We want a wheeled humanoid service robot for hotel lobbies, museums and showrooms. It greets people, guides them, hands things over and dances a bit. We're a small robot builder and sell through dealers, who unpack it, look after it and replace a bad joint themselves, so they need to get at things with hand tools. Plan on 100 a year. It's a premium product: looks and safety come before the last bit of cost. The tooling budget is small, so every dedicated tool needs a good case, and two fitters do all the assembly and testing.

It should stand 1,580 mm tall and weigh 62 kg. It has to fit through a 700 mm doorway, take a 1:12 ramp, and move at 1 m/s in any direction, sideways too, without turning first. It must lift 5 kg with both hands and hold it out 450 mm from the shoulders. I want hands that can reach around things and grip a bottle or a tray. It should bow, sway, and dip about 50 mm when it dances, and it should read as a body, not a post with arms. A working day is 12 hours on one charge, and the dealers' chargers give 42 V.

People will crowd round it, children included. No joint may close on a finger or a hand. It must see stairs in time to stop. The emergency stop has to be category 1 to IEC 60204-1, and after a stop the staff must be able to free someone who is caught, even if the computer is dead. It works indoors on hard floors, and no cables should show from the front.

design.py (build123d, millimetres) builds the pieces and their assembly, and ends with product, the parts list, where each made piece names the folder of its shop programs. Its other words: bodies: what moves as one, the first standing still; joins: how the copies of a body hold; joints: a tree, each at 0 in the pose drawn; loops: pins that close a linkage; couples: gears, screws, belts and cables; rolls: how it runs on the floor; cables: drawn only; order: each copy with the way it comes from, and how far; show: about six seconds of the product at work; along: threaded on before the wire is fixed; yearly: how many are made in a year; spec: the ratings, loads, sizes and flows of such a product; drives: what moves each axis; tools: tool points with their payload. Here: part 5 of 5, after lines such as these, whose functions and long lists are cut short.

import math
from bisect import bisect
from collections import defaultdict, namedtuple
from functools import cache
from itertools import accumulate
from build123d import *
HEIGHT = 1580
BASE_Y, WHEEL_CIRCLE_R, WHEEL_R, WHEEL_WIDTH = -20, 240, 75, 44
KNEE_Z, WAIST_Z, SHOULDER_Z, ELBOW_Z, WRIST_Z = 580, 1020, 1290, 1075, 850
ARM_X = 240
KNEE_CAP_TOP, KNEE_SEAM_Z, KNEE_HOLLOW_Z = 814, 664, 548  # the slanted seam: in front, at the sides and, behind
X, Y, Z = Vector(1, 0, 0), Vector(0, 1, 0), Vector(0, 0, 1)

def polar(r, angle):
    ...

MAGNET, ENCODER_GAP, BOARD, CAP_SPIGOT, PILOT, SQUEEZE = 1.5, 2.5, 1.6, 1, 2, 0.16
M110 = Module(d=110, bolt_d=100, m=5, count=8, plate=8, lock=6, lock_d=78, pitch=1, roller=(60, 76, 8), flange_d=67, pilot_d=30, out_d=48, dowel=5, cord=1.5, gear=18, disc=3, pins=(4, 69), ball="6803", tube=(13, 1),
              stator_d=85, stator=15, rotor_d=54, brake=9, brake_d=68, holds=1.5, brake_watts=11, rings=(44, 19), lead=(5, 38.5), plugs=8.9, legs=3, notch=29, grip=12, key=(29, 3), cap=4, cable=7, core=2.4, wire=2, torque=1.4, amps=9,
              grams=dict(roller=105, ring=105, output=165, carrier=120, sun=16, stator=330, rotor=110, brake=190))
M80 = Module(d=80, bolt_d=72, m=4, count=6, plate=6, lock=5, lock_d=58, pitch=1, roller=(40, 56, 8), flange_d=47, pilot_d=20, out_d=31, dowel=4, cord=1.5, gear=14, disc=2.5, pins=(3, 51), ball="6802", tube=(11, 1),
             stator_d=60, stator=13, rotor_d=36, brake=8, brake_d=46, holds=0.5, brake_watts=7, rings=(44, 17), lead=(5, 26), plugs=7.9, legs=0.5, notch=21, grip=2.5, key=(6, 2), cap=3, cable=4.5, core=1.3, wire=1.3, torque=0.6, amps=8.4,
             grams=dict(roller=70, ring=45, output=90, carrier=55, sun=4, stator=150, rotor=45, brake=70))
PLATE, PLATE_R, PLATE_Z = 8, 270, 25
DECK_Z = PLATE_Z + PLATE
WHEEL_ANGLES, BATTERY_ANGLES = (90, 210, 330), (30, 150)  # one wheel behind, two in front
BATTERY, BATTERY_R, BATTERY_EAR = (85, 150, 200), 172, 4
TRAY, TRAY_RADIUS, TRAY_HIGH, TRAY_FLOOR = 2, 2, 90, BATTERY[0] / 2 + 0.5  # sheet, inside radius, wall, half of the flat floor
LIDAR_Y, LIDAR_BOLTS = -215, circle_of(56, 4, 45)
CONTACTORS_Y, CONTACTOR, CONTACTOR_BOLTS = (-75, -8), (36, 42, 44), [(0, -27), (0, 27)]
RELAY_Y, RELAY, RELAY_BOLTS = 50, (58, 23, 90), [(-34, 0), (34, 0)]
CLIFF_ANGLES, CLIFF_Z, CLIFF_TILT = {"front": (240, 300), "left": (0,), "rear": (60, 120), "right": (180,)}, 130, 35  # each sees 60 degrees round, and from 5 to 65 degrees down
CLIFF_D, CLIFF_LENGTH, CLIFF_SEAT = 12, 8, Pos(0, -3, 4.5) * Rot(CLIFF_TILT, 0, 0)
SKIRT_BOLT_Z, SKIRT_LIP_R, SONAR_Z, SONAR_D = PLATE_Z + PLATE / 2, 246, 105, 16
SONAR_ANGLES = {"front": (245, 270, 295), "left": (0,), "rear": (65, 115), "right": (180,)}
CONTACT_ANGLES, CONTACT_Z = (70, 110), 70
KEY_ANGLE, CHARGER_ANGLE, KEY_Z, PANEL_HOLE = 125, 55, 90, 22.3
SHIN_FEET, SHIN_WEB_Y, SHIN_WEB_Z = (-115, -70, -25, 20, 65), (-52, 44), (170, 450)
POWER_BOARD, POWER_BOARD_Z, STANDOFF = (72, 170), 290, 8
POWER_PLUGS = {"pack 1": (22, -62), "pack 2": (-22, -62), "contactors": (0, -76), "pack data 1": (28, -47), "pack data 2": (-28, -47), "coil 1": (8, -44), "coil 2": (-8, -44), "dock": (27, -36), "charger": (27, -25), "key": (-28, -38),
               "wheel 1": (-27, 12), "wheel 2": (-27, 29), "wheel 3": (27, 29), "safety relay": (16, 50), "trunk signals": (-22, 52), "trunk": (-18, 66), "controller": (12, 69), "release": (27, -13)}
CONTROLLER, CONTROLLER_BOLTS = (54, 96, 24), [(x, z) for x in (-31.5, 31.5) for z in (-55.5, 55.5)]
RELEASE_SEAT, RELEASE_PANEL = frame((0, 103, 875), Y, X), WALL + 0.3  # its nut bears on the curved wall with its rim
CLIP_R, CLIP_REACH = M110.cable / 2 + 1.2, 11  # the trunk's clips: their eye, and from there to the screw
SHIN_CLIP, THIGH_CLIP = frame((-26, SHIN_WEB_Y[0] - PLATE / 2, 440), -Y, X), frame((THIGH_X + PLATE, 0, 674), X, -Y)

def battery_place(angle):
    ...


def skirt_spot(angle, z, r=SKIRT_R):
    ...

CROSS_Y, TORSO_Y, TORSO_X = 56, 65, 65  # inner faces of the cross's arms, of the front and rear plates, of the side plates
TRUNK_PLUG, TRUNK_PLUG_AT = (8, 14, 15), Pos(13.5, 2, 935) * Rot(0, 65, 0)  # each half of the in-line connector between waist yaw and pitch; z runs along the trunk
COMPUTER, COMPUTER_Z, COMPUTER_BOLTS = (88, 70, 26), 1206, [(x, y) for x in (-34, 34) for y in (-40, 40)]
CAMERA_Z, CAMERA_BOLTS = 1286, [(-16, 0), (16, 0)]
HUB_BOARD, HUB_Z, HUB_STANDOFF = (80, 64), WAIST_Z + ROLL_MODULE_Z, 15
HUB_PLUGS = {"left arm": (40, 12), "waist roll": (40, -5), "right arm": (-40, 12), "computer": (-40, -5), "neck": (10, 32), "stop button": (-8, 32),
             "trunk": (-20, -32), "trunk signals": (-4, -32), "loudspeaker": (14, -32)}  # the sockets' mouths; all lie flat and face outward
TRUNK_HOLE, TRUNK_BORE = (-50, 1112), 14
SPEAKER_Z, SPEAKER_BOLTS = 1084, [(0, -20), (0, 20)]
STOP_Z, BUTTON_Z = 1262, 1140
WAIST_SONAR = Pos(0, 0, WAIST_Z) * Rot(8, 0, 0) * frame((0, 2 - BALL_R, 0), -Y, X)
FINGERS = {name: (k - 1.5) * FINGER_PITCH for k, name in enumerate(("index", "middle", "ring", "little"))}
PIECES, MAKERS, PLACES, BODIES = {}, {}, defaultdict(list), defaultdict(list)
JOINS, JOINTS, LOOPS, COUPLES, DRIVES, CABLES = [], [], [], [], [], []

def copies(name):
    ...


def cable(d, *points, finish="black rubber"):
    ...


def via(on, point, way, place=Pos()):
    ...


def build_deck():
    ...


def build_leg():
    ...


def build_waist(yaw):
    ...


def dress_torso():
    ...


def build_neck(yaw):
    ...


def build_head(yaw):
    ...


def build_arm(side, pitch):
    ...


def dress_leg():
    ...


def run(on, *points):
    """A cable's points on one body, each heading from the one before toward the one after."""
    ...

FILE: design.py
def wire_base(wheels, knee):
    face, back, top = SHIN_WEB_Y[0] - PLATE / 2 - STANDOFF - BOARD, SHIN_WEB_Y[1] + PLATE / 2 + CONTROLLER[2], DECK_Z + CONTACTOR[2]
    port = lambda x, z, way=-Y: via("base", (x, back, POWER_BOARD_Z + z), way)

    def plug(name, aside=0, up=0, way=Y):
        return via("base", (POWER_PLUGS[name][0] + aside, face - 6, POWER_BOARD_Z + POWER_PLUGS[name][1] + up), way)

    def to_plug(side, name, aside=0, up=0):
        """Round the shin plate's front edge."""
        x, _, z = (end := plug(name, aside, up))[1]
        return [via("base", (side * 68, -96, z - 6), Vector(0, -1, 0.3)), via("base", (side * 45, -119, z), -side * X), via("base", (x, -96, z), Y), end]

    def up_to_plug(name, aside=0, out=34):
        x, _, z = (end := plug(name, aside))[1]
        return [via("base", (x, face - out, 160), Z), via("base", (x, face - out, z + 6 - out), Z), end]

    def from_skirt(at, deep, side, aside=0):
        return [via("base", (aside, 0, -deep), -Z, at), via("base", (aside, 30, -deep - 21), Y, at), *run("base", (side * 70 + aside, 150, 174 + deep), (side * 58 + aside, 60, 194 + deep), (side * 58 + aside, -30, 214 + deep))]

    for k, (side, angle) in enumerate(zip(SIDES, BATTERY_ANGLES), 1):
        socket = lambda y: via("base", (12 - BATTERY[0] / 2, side * y, TRAY + BATTERY[2] + 8), Z, battery_place(angle))
        for pole, finish in ((-3.6, "black plastic"), (3.6, "red plastic")):  # XT60 plugs
            cable(4, socket(pole), via("base", (side * 105, 20, 272 + pole), Vector(-side * 0.5, -1, 0)), *to_plug(side, f"pack {k}", up=pole), finish=finish)
        cable(3, socket(9.5), via("base", (side * 103, 20, 283), Vector(-side * 0.5, -1, 0)), *to_plug(side, f"pack data {k}"), finish="grey plastic")
    first, second = CONTACTORS_Y  # in series
    for side, y in zip(SIDES, CONTACTORS_Y):
        cable(5, via("base", (side * 9, y - 10, top), Z), *up_to_plug("contactors", side * 3.6), finish="red plastic")
        cable(3, via("base", (-side * 9, y - 10, top), Z), *up_to_plug("coil 1" if side > 0 else "coil 2", out=44), finish="yellow plastic")
    cable(5, via("base", (0, first + 12, top), Z), via("base", (0, (first + second) / 2 + 12, top + 30), Y), via("base", (0, second + 12, top), -Z), finish="red plastic")
    cable(5, via("base", (16, RELAY_Y, DECK_Z + RELAY[2]), Z), via("base", (16, RELAY_Y - 20, DECK_Z + RELAY[2] + 18), -Y), via("base", (16, face - 32, DECK_Z + RELAY[2] + 17), -Y), *up_to_plug("safety relay", out=52), finish="yellow plastic")
    for side, angle, finish in zip(SIDES, CONTACT_ANGLES, ("black plastic", "red plastic")):
        cable(3, *from_skirt(skirt_spot(angle, CONTACT_Z), 11, side), *to_plug(side, "dock", side * 2.5), finish=finish)
        cable(3, *from_skirt(skirt_spot(CHARGER_ANGLE, KEY_Z), 26, 1, side * 2.5), *to_plug(1, "charger", side * 2.5), finish=finish)
        cable(2, *from_skirt(skirt_spot(KEY_ANGLE, KEY_Z), 26, -1, side * 2.5), *to_plug(-1, "key", side * 1.25), finish="grey plastic")
    for k, (wheel, side, bends) in enumerate(zip(wheels, (-1, -1, 1), ([(-62, 85, 150), (-66, 0, 215)], [(-85, -120, 170)], [(120, -55, 170)])), 1):
        cable(4.5, *wheel.notch(False), via("base", (M80.d / 2 + 19, 17, M80.rear_z + 5), Y, wheel.at), *run("base", *bends, (side * 68, -62, POWER_BOARD_Z + POWER_PLUGS[f"wheel {k}"][1] - 40)), *to_plug(side, f"wheel {k}"))
    cable(4, *run("base", (0, LIDAR_Y + 35, DECK_Z + 12), (0, LIDAR_Y + 60, DECK_Z + 16), (27, -75, 115), (27, 50, 140), (12, back + 16, 225)), port(12, -38), finish="grey plastic")
    for k, angle in enumerate(sorted(a for angles in SONAR_ANGLES.values() for a in angles)):
        side, at, rise = 1 if polar(1, angle)[0] > 0 else -1, skirt_spot(angle, SONAR_Z), 272 + 4 * k
        cliffs = [skirt_spot(a, CLIFF_Z) * CLIFF_SEAT for angles in CLIFF_ANGLES.values() for a in angles if abs(a - angle) <= 5]  # their leads run beside those of the ultrasonic sensors
        starts = [[via("base", (0, 0, -11), -Z, at), via("base", (0, 14, -52), Vector(0, 0.7, -1), at)], *([via("base", (0, 0, -deep), -Z, seat) for deep in (CLIFF_LENGTH, 45)] for seat in cliffs)]
        for start, by in zip(starts, (0, 2)):
            cable(2, *start, via("base", (by, 128, -95), Vector(0, 0.4, -1), at),
                  *run("base", *([(side * 112, -10, rise + by + 8)] if angle > 200 else []), (side * 75, back + 12, rise + by), (side * 34, back + 20, rise + by)), port(side * 18, rise + by - POWER_BOARD_Z), finish="grey plastic")
    x, _, z = (end := plug("controller"))[1]
    cable(5, port(0, 36, Y), via("base", (0, back + 26, 355), Z), via("base", (0, back - 8, z + 32), -Y), via("base", (x, face - 14, z + 36), -Y), via("base", (x, face - 30, z + 18), -Z), end)
    x, _, z = (start := plug("trunk", way=-Y))[1]
    splice = via("base", (x - 3, face - 29, z + 23), Z)  # the tails of the trunk's two plugs meet in its sheath
    cable(3, plug("trunk signals", way=-Y), splice)
    cable(M110.cable, start, splice, *(via("base", (0, y, CLIP_R), Y, SHIN_CLIP) for y in (-5, 8)), via("base", (-29, -31, 481), Vector(-0.1, 1, 0.45)), *knee.notch(True))
    cable(2, via("base", (132, -24, KNEE_SEAM_Z + 9), Y), via("base", (130, -14, KNEE_SEAM_Z - 1), -Z), *run("base", (130, -15, 640), (130, -20, 595), (106, -20, 528), (82, 20, 440), (62, back + 6, 350), (32, back + 20, 316)), port(18, 22), finish="yellow plastic")  # from the safety edge
    for aside in (-1.5, 1.5):  # from the release button, behind the knee
        x, _, z = (end := plug("release", up=aside))[1]
        cable(2, via("thigh", (aside, 0, -26), -Z, RELEASE_SEAT), via("thigh", (12 + aside, 66, 858), Vector(0.6, 0, -1)), *run("thigh", (22 + aside, 66, 780), (22 + aside, 58, 690), (22 + aside, 58, 630)),
              *run("base", (22 + aside, 64, 556), (22 + aside, 25, 500), (22 + aside, -45, 468), (26 + aside, face - 50, 400), (x + aside, face - 62, z + 30)), via("base", (x, face - 36, z), Y), end, finish="yellow plastic")


def wire_body(knee, yaw, pitch, roll, shoulders, neck):
    level, front = TORSO_Y + PLATE + HUB_STANDOFF + BOARD + 3.5, -TORSO_Y - PLATE
    top, bottom = (COMPUTER_Z + way * COMPUTER[1] / 2 for way in (1, -1))

    def lead(name, aside=0, sense=1):
        """Straight out of one of the hub board's sockets, past its plug; or into it."""
        x, z = HUB_PLUGS[name]
        way = math.copysign(1, x) * X if abs(x) == HUB_BOARD[0] / 2 else math.copysign(1, z) * Z
        return [via("torso", tuple(Vector(x + aside, level, HUB_Z + z) + way * out), sense * way) for out in (-2, 10)][::sense]

    trunk, ends = M110.cable, [via("pelvis", (0, 0, z), Z, TRUNK_PLUG_AT) for z in (0, 2 * TRUNK_PLUG[2])]
    cable(trunk, *knee.through(), via("thigh", (63, 0, KNEE_Z), X), via("thigh", (88, 0, KNEE_Z + 25), Z), *(via("thigh", (0, -y, CLIP_R), -Y, THIGH_CLIP) for y in (-8, 8)),
          via("thigh", (50, 2, 728), Vector(-0.6, 0.3, 0.7)), via("thigh", (14, 48, 760), Vector(-0.4, 0.8, 0.5)), via("thigh", (0, 92, 805), Z), *yaw.notch(True))
    cable(trunk, *yaw.through(), ends[0])
    cable(trunk, ends[1], via("pelvis", (56, 0.5, 962), Vector(0.55, 0, 0.83)), via("pelvis", (71, 0, 984), Vector(0.55, 0, 0.83)), via("pelvis", (75, 0, WAIST_Z - 23), Z), *pitch.through(False))
    splice = via("torso", (TRUNK_HOLE[0], TORSO_Y + PLATE + 4, TRUNK_HOLE[1]), Y)  # the sheath ends here, and the two power cores go on whole to their plug
    cable(trunk, pitch.notch(False)[0], via("cross", (-33, 6, 1090), Vector(-0.3, 0.8, 1)), via("torso", (TRUNK_HOLE[0], TORSO_Y + PLATE - 2, TRUNK_HOLE[1]), Y), splice)
    for aside, drop, finish in ((-2.5, 0, "red plastic"), (2.5, 3, "black plastic")):
        cable(M110.core, splice, via("torso", (TRUNK_HOLE[0] + 15, level, TRUNK_HOLE[1] - drop), X), *lead("trunk", aside, -1), finish=finish)
    cable(3, splice, via("torso", (TRUNK_HOLE[0] + 20, level, TRUNK_HOLE[1] - 6), X), *lead("trunk signals", sense=-1))
    cable(4.5, *lead("waist roll"), via("torso", (71, level, HUB_Z - 5), X), via("torso", (89, 73, HUB_Z), -Y), via("torso", (73, 56, HUB_Z), -X), *roll.notch(True))
    cable(5, *lead("computer"), via("torso", (-68, level, HUB_Z - 5), -X), via("torso", (-87, 73, HUB_Z), -Y), *run("torso", (-90, 0, HUB_Z), (-86, -68, HUB_Z + 4), (-64, front - 13, 1182), (-COMPUTER[0] / 2, front - 13, 1184)))
    for side, joint in shoulders.items():
        cable(4.5, *lead(f"{SIDES[side]} arm"), via("torso", (side * 72, level, 1198), Z), *run("torso", (side * 78, 88, 1238), (side * 82, 78, 1264), (side * 82, 61, 1282)), *joint.notch(True))
    cable(3, *lead("neck"), *run("torso", (15, 86, 1240), (14, 69, 1255), (3, 50, 1247)), *neck.notch(True))
    for x in (-1.75, 1.75):  # two leads each: stop button (a pair to each contact), power button, loudspeaker
        cable(2, *run("torso", (x, 83, STOP_Z), (x - 3, 76, STOP_Z - 2), (x - 13, 80, 1242)), *lead("stop button", x, -1), finish="yellow plastic")
        cable(2, *run("torso", (x, -91, BUTTON_Z), (x, -83, BUTTON_Z + 2), (x, -81, BUTTON_Z + 14), (x, -82, bottom)), finish="grey plastic")
        cable(2, via("torso", (x + 12, 81, SPEAKER_Z + 16), Z), *lead("loudspeaker", x, -1), finish="grey plastic")
    cable(3, *run("torso", (0, front - 8, CAMERA_Z - 11), (0, front - 9, top)), finish="grey plastic")
    cable(2, via("torso", (0, 8, -8.5), Y, WAIST_SONAR), *run("torso", (-6, -82, 1060), (-22, -84, 1130), (-22, -84, bottom)), finish="grey plastic")


SIDES = {1: "left", -1: "right"}
HAND_POSE = {1: ((10, 74, 74, 74), (0, 16, 8)), -1: ((2, 2, 2, 2), (45, 40, 8))}

ORDER = build_deck()
LEG_STEPS, WHEELS, KNEE_JOINT, YAW_JOINT = build_leg()
WAIST_STEPS, PITCH_JOINT, ROLL_JOINT, SHOULDER_JOINTS, NECK_JOINT = build_waist(YAW_JOINT)
ORDER += [*LEG_STEPS, *WAIST_STEPS, *build_neck(NECK_JOINT), *dress_torso(), *build_arm(1, SHOULDER_JOINTS[1]), *build_arm(-1, SHOULDER_JOINTS[-1]), *build_head(NECK_JOINT), *dress_leg()]
wire_base(WHEELS, KNEE_JOINT)
wire_body(KNEE_JOINT, YAW_JOINT, PITCH_JOINT, ROLL_JOINT, SHOULDER_JOINTS, NECK_JOINT)

if __name__ == "__main__":
    assembly = Compound(children=[
        *copies("Base plate"),  # Base plate
        *copies("Tip castor"),  # Tip castor
        *copies("Lidar"),  # Lidar
        *copies("Dowel 4x16"),  # Dowel 4x16
        *copies("Button screw M3x14"),  # Button screw M3x14
        *copies("Contactor"),  # Contactor
        *copies("Cap screw M4x10"),  # Cap screw M4x10
        *copies("Safety relay"),  # Safety relay
        *copies("Housing 110"),  # Housing 110
        *copies("Lock ring 110"),  # Lock ring 110
        *copies("End shield 110"),  # End shield 110
        *copies("Rear cap 110"),  # Rear cap 110
        *copies("Driver board 110"),  # Driver board 110
        *copies("Output flange 110"),  # Output flange 110
        *copies("Cable tube 110"),  # Cable tube 110
        *copies("Rotor shaft 110"),  # Rotor shaft 110
        *copies("Crossed roller 110 outer ring"),  # Crossed roller 110 outer ring
        *copies("Crossed roller 110 inner ring"),  # Crossed roller 110 inner ring
        *copies("Ring gear 110 i100"),  # Ring gear 110 i100
        *copies("Output gear 110 i100"),  # Output gear 110 i100
        *copies("Planet carrier 110 i100"),  # Planet carrier 110 i100
        *copies("Sun gear 110 i100"),  # Sun gear 110 i100
        *copies("Stator 110"),  # Stator 110
        *copies("Rotor 110"),  # Rotor 110
        *copies("Bearing 6803 outer ring"),  # Bearing 6803 outer ring
        *copies("Bearing 6803 inner ring"),  # Bearing 6803 inner ring
        *copies("Rotor encoder ring 110"),  # Rotor encoder ring 110
        *copies("Output encoder ring 110"),  # Output encoder ring 110
        *copies("Lead sleeve 110"),  # Lead sleeve 110
        *copies("Cable guide 110"),  # Cable guide 110
        *copies("Cable bush 110"),  # Cable bush 110
        *copies("Output seal 110"),  # Output seal 110
        *copies("Dowel 5x16"),  # Dowel 5x16
        *copies("Brake 110"),  # Brake 110
        *copies("Brake disc 110"),  # Brake disc 110
        *copies("Cap screw M2.5x8"),  # Cap screw M2.5x8
        *copies("Cap screw M2x6"),  # Cap screw M2x6
        *copies("Ring gear 110 i50"),  # Ring gear 110 i50
        *copies("Output gear 110 i50"),  # Output gear 110 i50
        *copies("Planet carrier 110 i50"),  # Planet carrier 110 i50
        *copies("Sun gear 110 i50"),  # Sun gear 110 i50
        *copies("Button screw M5x14"),  # Button screw M5x14
        *copies("Shin plate left"),  # Shin plate left
        *copies("Shin plate right"),  # Shin plate right
        *copies("Shin web"),  # Shin web
        *copies("Button screw M5x18"),  # Button screw M5x18
        *copies("Cap screw M5x18"),  # Cap screw M5x18
        *copies("Button screw M5x22"),  # Button screw M5x22
        *copies("Standoff M3x8"),  # Standoff M3x8
        *copies("Power board"),  # Power board
        *copies("Cap screw M3x6"),  # Cap screw M3x6
        *copies("Motion controller"),  # Motion controller
        *copies("Cap screw M3x8"),  # Cap screw M3x8
        *copies("Housing 80"),  # Housing 80
        *copies("Lock ring 80"),  # Lock ring 80
        *copies("End shield 80"),  # End shield 80
        *copies("Rear cap 80"),  # Rear cap 80
        *copies("Driver board 80"),  # Driver board 80
        *copies("Output flange 80"),  # Output flange 80
        *copies("Cable tube 80"),  # Cable tube 80
        *copies("Rotor shaft 80"),  # Rotor shaft 80
        *copies("Crossed roller 80 outer ring"),  # Crossed roller 80 outer ring
        *copies("Crossed roller 80 inner ring"),  # Crossed roller 80 inner ring
        *copies("Ring gear 80 i16"),  # Ring gear 80 i16
        *copies("Output gear 80 i16"),  # Output gear 80 i16
        *copies("Planet carrier 80 i16"),  # Planet carrier 80 i16
        *copies("Sun gear 80 i16"),  # Sun gear 80 i16
        *copies("Stator 80"),  # Stator 80
        *copies("Rotor 80"),  # Rotor 80
        *copies("Bearing 6802 outer ring"),  # Bearing 6802 outer ring
        *copies("Bearing 6802 inner ring"),  # Bearing 6802 inner ring
        *copies("Rotor encoder ring 80"),  # Rotor encoder ring 80
        *copies("Output encoder ring 80"),  # Output encoder ring 80
        *copies("Lead sleeve 80"),  # Lead sleeve 80
        *copies("Cable guide 80"),  # Cable guide 80
        *copies("Cable bush 80"),  # Cable bush 80
        *copies("Output seal 80"),  # Output seal 80
        *copies("Dowel 4x12"),  # Dowel 4x12
        *copies("Brake 80"),  # Brake 80
        *copies("Brake disc 80"),  # Brake disc 80
        *copies("Button screw M4x10"),  # Button screw M4x10
        *copies("Wheel hub"),  # Wheel hub
        *copies("Wheel roller"),  # Wheel roller
        *copies("Wheel bracket"),  # Wheel bracket
        *copies("Button screw M4x14"),  # Button screw M4x14
        *copies("Cap screw M4x25"),  # Cap screw M4x25
        *copies("Cap screw M6x22"),  # Cap screw M6x22
        *copies("Battery"),  # Battery
        *copies("Battery tray"),  # Battery tray
        *copies("Cap screw M5x14"),  # Cap screw M5x14

        *copies("Thigh plate left"),  # Thigh plate left
        *copies("Thigh plate right"),  # Thigh plate right
        *copies("Yaw plate"),  # Yaw plate
        *copies("Bearing 6805 outer ring"),  # Bearing 6805 outer ring
        *copies("Bearing 6805 inner ring"),  # Bearing 6805 inner ring
        *copies("Cap screw M5x28"),  # Cap screw M5x28
        *copies("Thigh web"),  # Thigh web
        *copies("Cable clip"),  # Cable clip
        *copies("Gas spring cylinder"),  # Gas spring cylinder
        *copies("Gas spring rod"),  # Gas spring rod
        *copies("Gas spring stud"),  # Gas spring stud
        *copies("Gas spring pad"),  # Gas spring pad
        *copies("Jack block"),  # Jack block
        *copies("Nut M10"),  # Nut M10
        *copies("Button screw M6x20"),  # Button screw M6x20
        *copies("Cap screw M6x25"),  # Cap screw M6x25
        *copies("Waist cross"),  # Waist cross
        *copies("Fork leg"),  # Fork leg
        *copies("Waist fork"),  # Waist fork
        *copies("Plug saddle"),  # Plug saddle
        *copies("Trunk socket"),  # Trunk socket
        *copies("Trunk plug"),  # Trunk plug
        *copies("Cap screw M5x30"),  # Cap screw M5x30
        *copies("Torso plate front"),  # Torso plate front
        *copies("Torso plate rear"),  # Torso plate rear
        *copies("Bearing 6902 outer ring"),  # Bearing 6902 outer ring
        *copies("Bearing 6902 inner ring"),  # Bearing 6902 inner ring
        *copies("Roll crank"),  # Roll crank
        *copies("Cable bush"),  # Cable bush
        *copies("Roll link"),  # Roll link
        *copies("Shim 8x12x1"),  # Shim 8x12x1
        *copies("Bearing 608 outer ring"),  # Bearing 608 outer ring
        *copies("Bearing 608 inner ring"),  # Bearing 608 inner ring
        *copies("Cap screw M8x18"),  # Cap screw M8x18
        *copies("Cap screw M8x25"),  # Cap screw M8x25
        *copies("Ring gear 80 i64"),  # Ring gear 80 i64
        *copies("Output gear 80 i64"),  # Output gear 80 i64
        *copies("Planet carrier 80 i64"),  # Planet carrier 80 i64
        *copies("Sun gear 80 i64"),  # Sun gear 80 i64
        *copies("Housing 48"),  # Housing 48
        *copies("Lock ring 48"),  # Lock ring 48
        *copies("End shield 48"),  # End shield 48
        *copies("Rear cap 48"),  # Rear cap 48
        *copies("Driver board 48"),  # Driver board 48
        *copies("Output flange 48"),  # Output flange 48
        *copies("Cable tube 48"),  # Cable tube 48
        *copies("Rotor shaft 48"),  # Rotor shaft 48
        *copies("Crossed roller 48 outer ring"),  # Crossed roller 48 outer ring
        *copies("Crossed roller 48 inner ring"),  # Crossed roller 48 inner ring
        *copies("Ring gear 48 i36"),  # Ring gear 48 i36
        *copies("Output gear 48 i36"),  # Output gear 48 i36
        *copies("Planet carrier 48 i36"),  # Planet carrier 48 i36
        *copies("Sun gear 48 i36"),  # Sun gear 48 i36
        *copies("Stator 48"),  # Stator 48
        *copies("Rotor 48"),  # Rotor 48
        *copies("Bearing 6800 outer ring"),  # Bearing 6800 outer ring
        *copies("Bearing 6800 inner ring"),  # Bearing 6800 inner ring
        *copies("Rotor encoder ring 48"),  # Rotor encoder ring 48
        *copies("Output encoder ring 48"),  # Output encoder ring 48
        *copies("Lead sleeve 48"),  # Lead sleeve 48
        *copies("Cable guide 48"),  # Cable guide 48
        *copies("Cable bush 48"),  # Cable bush 48
        *copies("Output seal 48"),  # Output seal 48
        *copies("Dowel 2x8"),  # Dowel 2x8
        *copies("Side plate"),  # Side plate
        *copies("Button screw M4x18"),  # Button screw M4x18
        *copies("Neck deck"),  # Neck deck
        *copies("Button screw M2.5x16"),  # Button screw M2.5x16
        *copies("Button screw M4x16"),  # Button screw M4x16
        *copies("Computer"),  # Computer
        *copies("Chest camera"),  # Chest camera
        *copies("Loudspeaker"),  # Loudspeaker
        *copies("Standoff M3x15"),  # Standoff M3x15
        *copies("Hub board"),  # Hub board
        *copies("Neck post"),  # Neck post
        *copies("Cap screw M2.5x5"),  # Cap screw M2.5x5
        *copies("Cap screw M2.5x18"),  # Cap screw M2.5x18
        *copies("Neck cover front"),  # Neck cover front
        *copies("Neck cover rear"),  # Neck cover rear
        *copies("Waist liner left"),  # Waist liner left
        *copies("Cap screw M3x10"),  # Cap screw M3x10
        *copies("Waist liner right"),  # Waist liner right
        *copies("Waist cover front"),  # Waist cover front
        *copies("Waist cover rear"),  # Waist cover rear
        *copies("Tapping screw 2.2x9.5"),  # Tapping screw 2.2x9.5
        *copies("Ultrasonic sensor"),  # Ultrasonic sensor
        *copies("Flank left"),  # Flank left
        *copies("Shoulder rib left"),  # Shoulder rib left
        *copies("Collar wing left"),  # Collar wing left
        *copies("Flank right"),  # Flank right
        *copies("Shoulder rib right"),  # Shoulder rib right
        *copies("Collar wing right"),  # Collar wing right
        *copies("Breastplate"),  # Breastplate
        *copies("Back plate"),  # Back plate
        *copies("Collar"),  # Collar
        *copies("Chest window"),  # Chest window
        *copies("Chest glass"),  # Chest glass
        *copies("Chest trim"),  # Chest trim
        *copies("Power button"),  # Power button
        *copies("Button nut"),  # Button nut
        *copies("Tapping screw 2.9x13"),  # Tapping screw 2.9x13
        *copies("Stop button"),  # Stop button
        *copies("Button screw M4x12"),  # Button screw M4x12
        *copies("Housing 65"),  # Housing 65
        *copies("Lock ring 65"),  # Lock ring 65
        *copies("End shield 65"),  # End shield 65
        *copies("Rear cap 65"),  # Rear cap 65
        *copies("Driver board 65"),  # Driver board 65
        *copies("Output flange 65"),  # Output flange 65
        *copies("Cable tube 65"),  # Cable tube 65
        *copies("Rotor shaft 65"),  # Rotor shaft 65
        *copies("Crossed roller 65 outer ring"),  # Crossed roller 65 outer ring
        *copies("Crossed roller 65 inner ring"),  # Crossed roller 65 inner ring
        *copies("Ring gear 65 i50"),  # Ring gear 65 i50
        *copies("Output gear 65 i50"),  # Output gear 65 i50
        *copies("Planet carrier 65 i50"),  # Planet carrier 65 i50
        *copies("Sun gear 65 i50"),  # Sun gear 65 i50
        *copies("Stator 65"),  # Stator 65
        *copies("Rotor 65"),  # Rotor 65
        *copies("Bearing 6801 outer ring"),  # Bearing 6801 outer ring
        *copies("Bearing 6801 inner ring"),  # Bearing 6801 inner ring
        *copies("Rotor encoder ring 65"),  # Rotor encoder ring 65
        *copies("Output encoder ring 65"),  # Output encoder ring 65
        *copies("Lead sleeve 65"),  # Lead sleeve 65
        *copies("Cable guide 65"),  # Cable guide 65
        *copies("Cable bush 65"),  # Cable bush 65
        *copies("Output seal 65"),  # Output seal 65
        *copies("Dowel 3x10"),  # Dowel 3x10
        *copies("Brake 65"),  # Brake 65
        *copies("Brake disc 65"),  # Brake disc 65
        *copies("Button screw M3x8"),  # Button screw M3x8
        *copies("Shoulder cover front"),  # Shoulder cover front
        *copies("Shoulder cap"),  # Shoulder cap
        *copies("Arm sleeve"),  # Arm sleeve
        *copies("Shoulder bracket"),  # Shoulder bracket
        *copies("Shoulder cover rear"),  # Shoulder cover rear
        *copies("Tapping screw 2.9x19"),  # Tapping screw 2.9x19
        *copies("Arm hanger"),  # Arm hanger
        *copies("Button screw M3x16"),  # Button screw M3x16
        *copies("Button screw M3x10"),  # Button screw M3x10
        *copies("Shoulder back"),  # Shoulder back
        *copies("Elbow bracket"),  # Elbow bracket
        *copies("Cap screw M3x22"),  # Cap screw M3x22
        *copies("Elbow cover front left"),  # Elbow cover front left
        *copies("Elbow cover rear left"),  # Elbow cover rear left
        *copies("Tapping screw 2.9x32"),  # Tapping screw 2.9x32
        *copies("Forearm cradle"),  # Forearm cradle
        *copies("Button screw M2.5x14"),  # Button screw M2.5x14
        *copies("Cuff left"),  # Cuff left
        *copies("Button screw M2.5x8"),  # Button screw M2.5x8
        *copies("Cap screw M3x20"),  # Cap screw M3x20
        *copies("Elbow cap"),  # Elbow cap
        *copies("Wrist frame"),  # Wrist frame
        *copies("Wrist bush"),  # Wrist bush
        *copies("Wrist cross"),  # Wrist cross
        *copies("Dowel 4x8"),  # Dowel 4x8
        *copies("Pull dowel 4x20"),  # Pull dowel 4x20
        *copies("Palm left"),  # Palm left
        *copies("Hand board"),  # Hand board
        *copies("Finger proximal"),  # Finger proximal
        *copies("Finger distal"),  # Finger distal
        *copies("Finger link"),  # Finger link
        *copies("Finger pad"),  # Finger pad
        *copies("Finger actuator"),  # Finger actuator
        *copies("Finger actuator rod"),  # Finger actuator rod
        *copies("Spring pin 2x8"),  # Spring pin 2x8
        *copies("Spring pin 2.5x16"),  # Spring pin 2.5x16
        *copies("Hardened pin 2x16"),  # Hardened pin 2x16
        *copies("Spring pin 3x32"),  # Spring pin 3x32
        *copies("Thumb servo"),  # Thumb servo
        *copies("Thumb servo output"),  # Thumb servo output
        *copies("Thumb yoke"),  # Thumb yoke
        *copies("Thumb proximal"),  # Thumb proximal
        *copies("Thumb tip"),  # Thumb tip
        *copies("Thumb axle"),  # Thumb axle
        *copies("Hand back left"),  # Hand back left
        *copies("Tapping screw 2.2x6.5"),  # Tapping screw 2.2x6.5
        *copies("Hand fork"),  # Hand fork
        *copies("Ball stud"),  # Ball stud
        *copies("Wrist actuator"),  # Wrist actuator
        *copies("Wrist actuator rod"),  # Wrist actuator rod
        *copies("Forearm shell outer"),  # Forearm shell outer
        *copies("Forearm shell inner"),  # Forearm shell inner
        *copies("Arm pad"),  # Arm pad
        *copies("Elbow cover front right"),  # Elbow cover front right
        *copies("Elbow cover rear right"),  # Elbow cover rear right
        *copies("Cuff right"),  # Cuff right
        *copies("Palm right"),  # Palm right
        *copies("Hand back right"),  # Hand back right
        *copies("Face carrier"),  # Face carrier
        *copies("Visor"),  # Visor
        *copies("Skull"),  # Skull
        *copies("Face display"),  # Face display
        *copies("Head camera"),  # Head camera
        *copies("Microphone array"),  # Microphone array
        *copies("Head hub"),  # Head hub
        *copies("Eye glass"),  # Eye glass
        *copies("Ear"),  # Ear
        *copies("Head plate"),  # Head plate
        *copies("Neck yoke"),  # Neck yoke
        *copies("Knee drum"),  # Knee drum
        *copies("Thigh cover front"),  # Thigh cover front
        *copies("Release button"),  # Release button
        *copies("Thigh cover rear"),  # Thigh cover rear
        *copies("Belt tab"),  # Belt tab
        *copies("Tapping screw 3.5x16"),  # Tapping screw 3.5x16
        *copies("Skirt front"),  # Skirt front
        *copies("Charging contact"),  # Charging contact
        *copies("Cliff bezel"),  # Cliff bezel
        *copies("Cliff sensor"),  # Cliff sensor
        *copies("Skirt left"),  # Skirt left
        *copies("Skirt rear"),  # Skirt rear
        *copies("Main switch"),  # Main switch
        *copies("Charging socket"),  # Charging socket
        *copies("Skirt right"),  # Skirt right
        *copies("Hood front"),  # Hood front
        *copies("Tapping screw 3.5x13"),  # Tapping screw 3.5x13
        *copies("Hood rear"),  # Hood rear
        *copies("Knee safety edge"),  # Knee safety edge
    ])

# Supply
#   42 V: two ten-cell packs of 20 Ah, each with its own fuse, protection board and CAN gauge, in parallel on the power board; the key switch turns both off at their own outputs.
#     The docking contacts and the charging socket feed the packs through diodes, so they are dead when nothing is on them.
#   42 V drives: 30 A fuse, then two contactors in series. The second closes once 10 ohm have lifted the bus to within 5 V of the packs. Fused outlets go to each wheel (7 A) and to the trunk (15 A).
#     The trunk has two 2 mm2 cores all the way, and plugs of 15 A or more; the controller keeps its current under 14 A.
#     It feeds knee, waist yaw and waist pitch, and ends on the hub board, whose outlets feed waist roll (5 A), each arm (7 A) and the neck (2 A).
#     A 3 A fuse in the arm twist's driver guards the thin cables from there to the hand.
#   42 V standby: ahead of the contactors, two 2 A fuses; from it 12 V 5 A for controller, lidar, safety relay and coils (power board), and for computer, cameras and audio (hub board).
#   24 V release: from the packs through a 3 A fuse of its own, the release button and a converter on the power board, by diodes to the wheels' bus and the trunk.
#   In each module: 3.3 V for controller, encoders and CAN; for the brake, pulsed from the bus, 24 V to lift and 12 V to hold; in the two large sizes also 12 V for the gates.
#   In each hand: 12 V 3 A from the hand board for fingers and thumb. The wrist's two actuators hang on the arm's 42 V and CAN.
# Running time
#   The packs hold 1440 Wh at their mean 36 V, and the robot parks with a tenth left. Computer, controller and sensors take 48 W, drivers 10 W, contactors 7 W and the motors a mean 25 W.
#   All brakes held open take 28 W; an axis at rest stands on its brake, so with the axes live half the time that is 14 W. 1296 Wh / 104 W = 12.5 h.
# Motors: module, rated torque, peak current, N m per A; brake's torque and current
#   110: 1.4 N m, 9 A, 0.2; 1.5 N m, 0.46 A.  80: 0.6 N m, 8.4 A, 0.12; 0.5 N m, 0.29 A.  65: 0.4 N m, 2.4 A, 0.27; 0.3 N m, 0.21 A.  48: 0.11 N m, 1 A, 0.25; no brake
# Drivers and inputs
#   A cable holds all its cores in one sheath, and those in the hands are flat ribbons of three cores; only packs, contactors, charging inlets, switches and loudspeaker have single leads.
#   Every module's motor, two encoders and brake, if it has one, end on its own driver board; power and CAN come in at the board's tongue and go on through the hollow shaft to the next module.
#   The onward lead belongs to its module: it is threaded with bare contacts, housed and plugged in on the bench, before the cap goes on. Its far plug goes into the socket in the next module's rim.
#   The trunk is plugged in this way at every module, standby and stop cores too. Waist yaw and pitch face each other with their outputs, so their leads meet in the connector on the fork.
#   Finger, thumb and wrist actuators have their drivers inside; those of fingers and thumb are on the hand board's serial bus.
#   Lidar, cliff sensors, the skirt's ultrasonic sensors and the knee's safety edge go to the motion controller;
#   chest camera, waist sensor, loudspeaker and power button to the computer, and so do display, head camera and microphones, through the USB hub in the head.
# Stop, category 1 of IEC 60204-1
#   Each contact of the stop button has its own channel to the safety relay, which also watches the contactors' mirror contacts. The controller ramps the base down at 1 m/s2;
#   after 1.5 s the relay drops both contactors and the precharge. The brakes of wheels, knee, waist, shoulders, arm twists and elbows fall in, and wrists and hands lock themselves.
#   Forearm twist and neck carry their loads close to their axes, and have no brakes; forearm twist and neck yaw meet end stops 4 degrees past their ranges.
# Release
#   While the button in the back of the thigh is held, the dead bus carries 24 V, less than the packs ever give. Each driver knows it by itself, without computer or CAN:
#   the hands open and the wheels run free. The other braked joints lift their brakes in short beats, with their windings shorted as dampers, so that they give way slowly to a hand.
# Guards
#   The cliff sensors see the floor up to 840 mm beyond the skirt, 830 mm or more ahead of the first wheel; the stop from 1.18 m/s takes 810 mm with 0.1 s of delay.
#   The controller drives no faster than it can stop on the floor that they have seen.
#   Hem, liner and the thigh's rim overlap in every pose of the waist, and leave no gap over 10 mm.
#   The knee straightens over its last 10 degrees at 3 degrees a second; the safety edge stops it within 1.5 mm, and it then opens again.
#   Behind the knee the drum overlaps the hood's rim in every pose, and leaves no gap over 11 mm.
# Axes together: each reaches its whole range alone, and the controller limits the combinations in which covers or forks would meet
#   Waist: 20 degrees of roll from 0 to 10 of pitch, falling evenly to 15 at -15 and at 20, to 10 at 30, and to none at 40.
#   Wrist: 40 degrees of pitch up to 8 of side bend, falling evenly to 22 at 20, and to 10 at 30.
#   Neck: within 5 degrees of straight ahead, pitch and roll add up to 30. Turned further, the head doesn't roll and looks up by 4 degrees; past 35 of yaw it looks down by 2.
# Standing
#   Upright, the centre of mass is 526 mm high, 104 mm inside the wheels and 187 mm inside wheels and castors. The controller limits knee, waist and shoulders together
#   so that it stays 20 mm inside the wheels, and 65 mm while the base drives. Pushed over two wheels, the robot meets a castor after 7 degrees.
# Fixing

SIDESTEP = 400
GRIP = {name: 55 - angle for name, angle in zip(FINGERS, HAND_POSE[-1][0])}
SHOW = [
    {"move": {"roll": SIDESTEP, **dict.fromkeys(("left wheel", "right wheel"), -math.degrees(SIDESTEP / 2 / WHEEL_R)), "neck yaw": 35, "waist yaw": 15}, "seconds": 1.5},
    {"move": {"neck yaw": 0, "waist yaw": 0, "knee": 16, "waist pitch": 30, "neck pitch": 5, "right shoulder pitch": 30, "left shoulder pitch": 30, "right shoulder roll": 12, "left shoulder roll": 12}, "seconds": 1.5},
    {"move": {"knee": 2, "waist pitch": 2, "neck pitch": -8, "neck roll": 8, "waist roll": -6, "left shoulder pitch": 70, "left shoulder roll": 40, "left arm twist": 20, "left elbow": 95, "left forearm twist": 70,
              **{f"left {name}": 5 - angle for name, angle in zip(FINGERS, HAND_POSE[1][0])}}, "seconds": 1.5},
    {"move": {"left arm twist": -20, "left wrist side": 20, "left wrist pitch": 15}, "seconds": 0.6},
    {"move": {"left arm twist": 20, "left wrist side": -20, "left wrist pitch": -15}, "seconds": 0.6},
    {"move": {"waist roll": 0, "neck roll": 0, "neck pitch": 4, "waist yaw": 20, "left shoulder pitch": 10, "left shoulder roll": 12, "left elbow": 30, "left wrist side": 0, "left wrist pitch": 0,
              "right shoulder pitch": 45, "right arm twist": 15, "right elbow": 55, "right forearm twist": 20, "right wrist pitch": -10, "right wrist side": -15}, "seconds": 1.4},
    {"move": {**{f"right {name}": angle for name, angle in GRIP.items()}, "right thumb swing": 10, "right thumb": -10, "right thumb tip": 20}, "seconds": 0.8},
]
HELD = {drive["joint"]: 0 for drive in DRIVES if "wheel" not in drive["joint"]}
for scene in SHOW:
    scene["move"] = HELD = HELD | scene["move"]

product = {
    "name": "Wheeled humanoid service robot",
    "yearly": 100,
    "pieces": PIECES,
    "bodies": BODIES,
    "joins": JOINS,
    "joints": JOINTS,
    "loops": LOOPS,
    "couples": COUPLES,
    "drives": DRIVES,
    "tools": [{"on": f"Palm {name}-1", "at": [side * (ARM_X - 35), 0, WRIST_Z - 90], "payload_kg": 2.5} for side, name in SIDES.items()],  # 5 kg in both hands
    "rolls": {"along": [1, 0, 0], "wheels": [["rear wheel", *(copy for copy in BODIES["rear wheel"] if "Wheel roller" in copy)]]},
    "cables": CABLES,
    "order": ORDER,
    "show": SHOW,
    "spec": {"grams": 62000, "size": [None, None, HEIGHT], "volts": 42, "run_hours": 12},
}
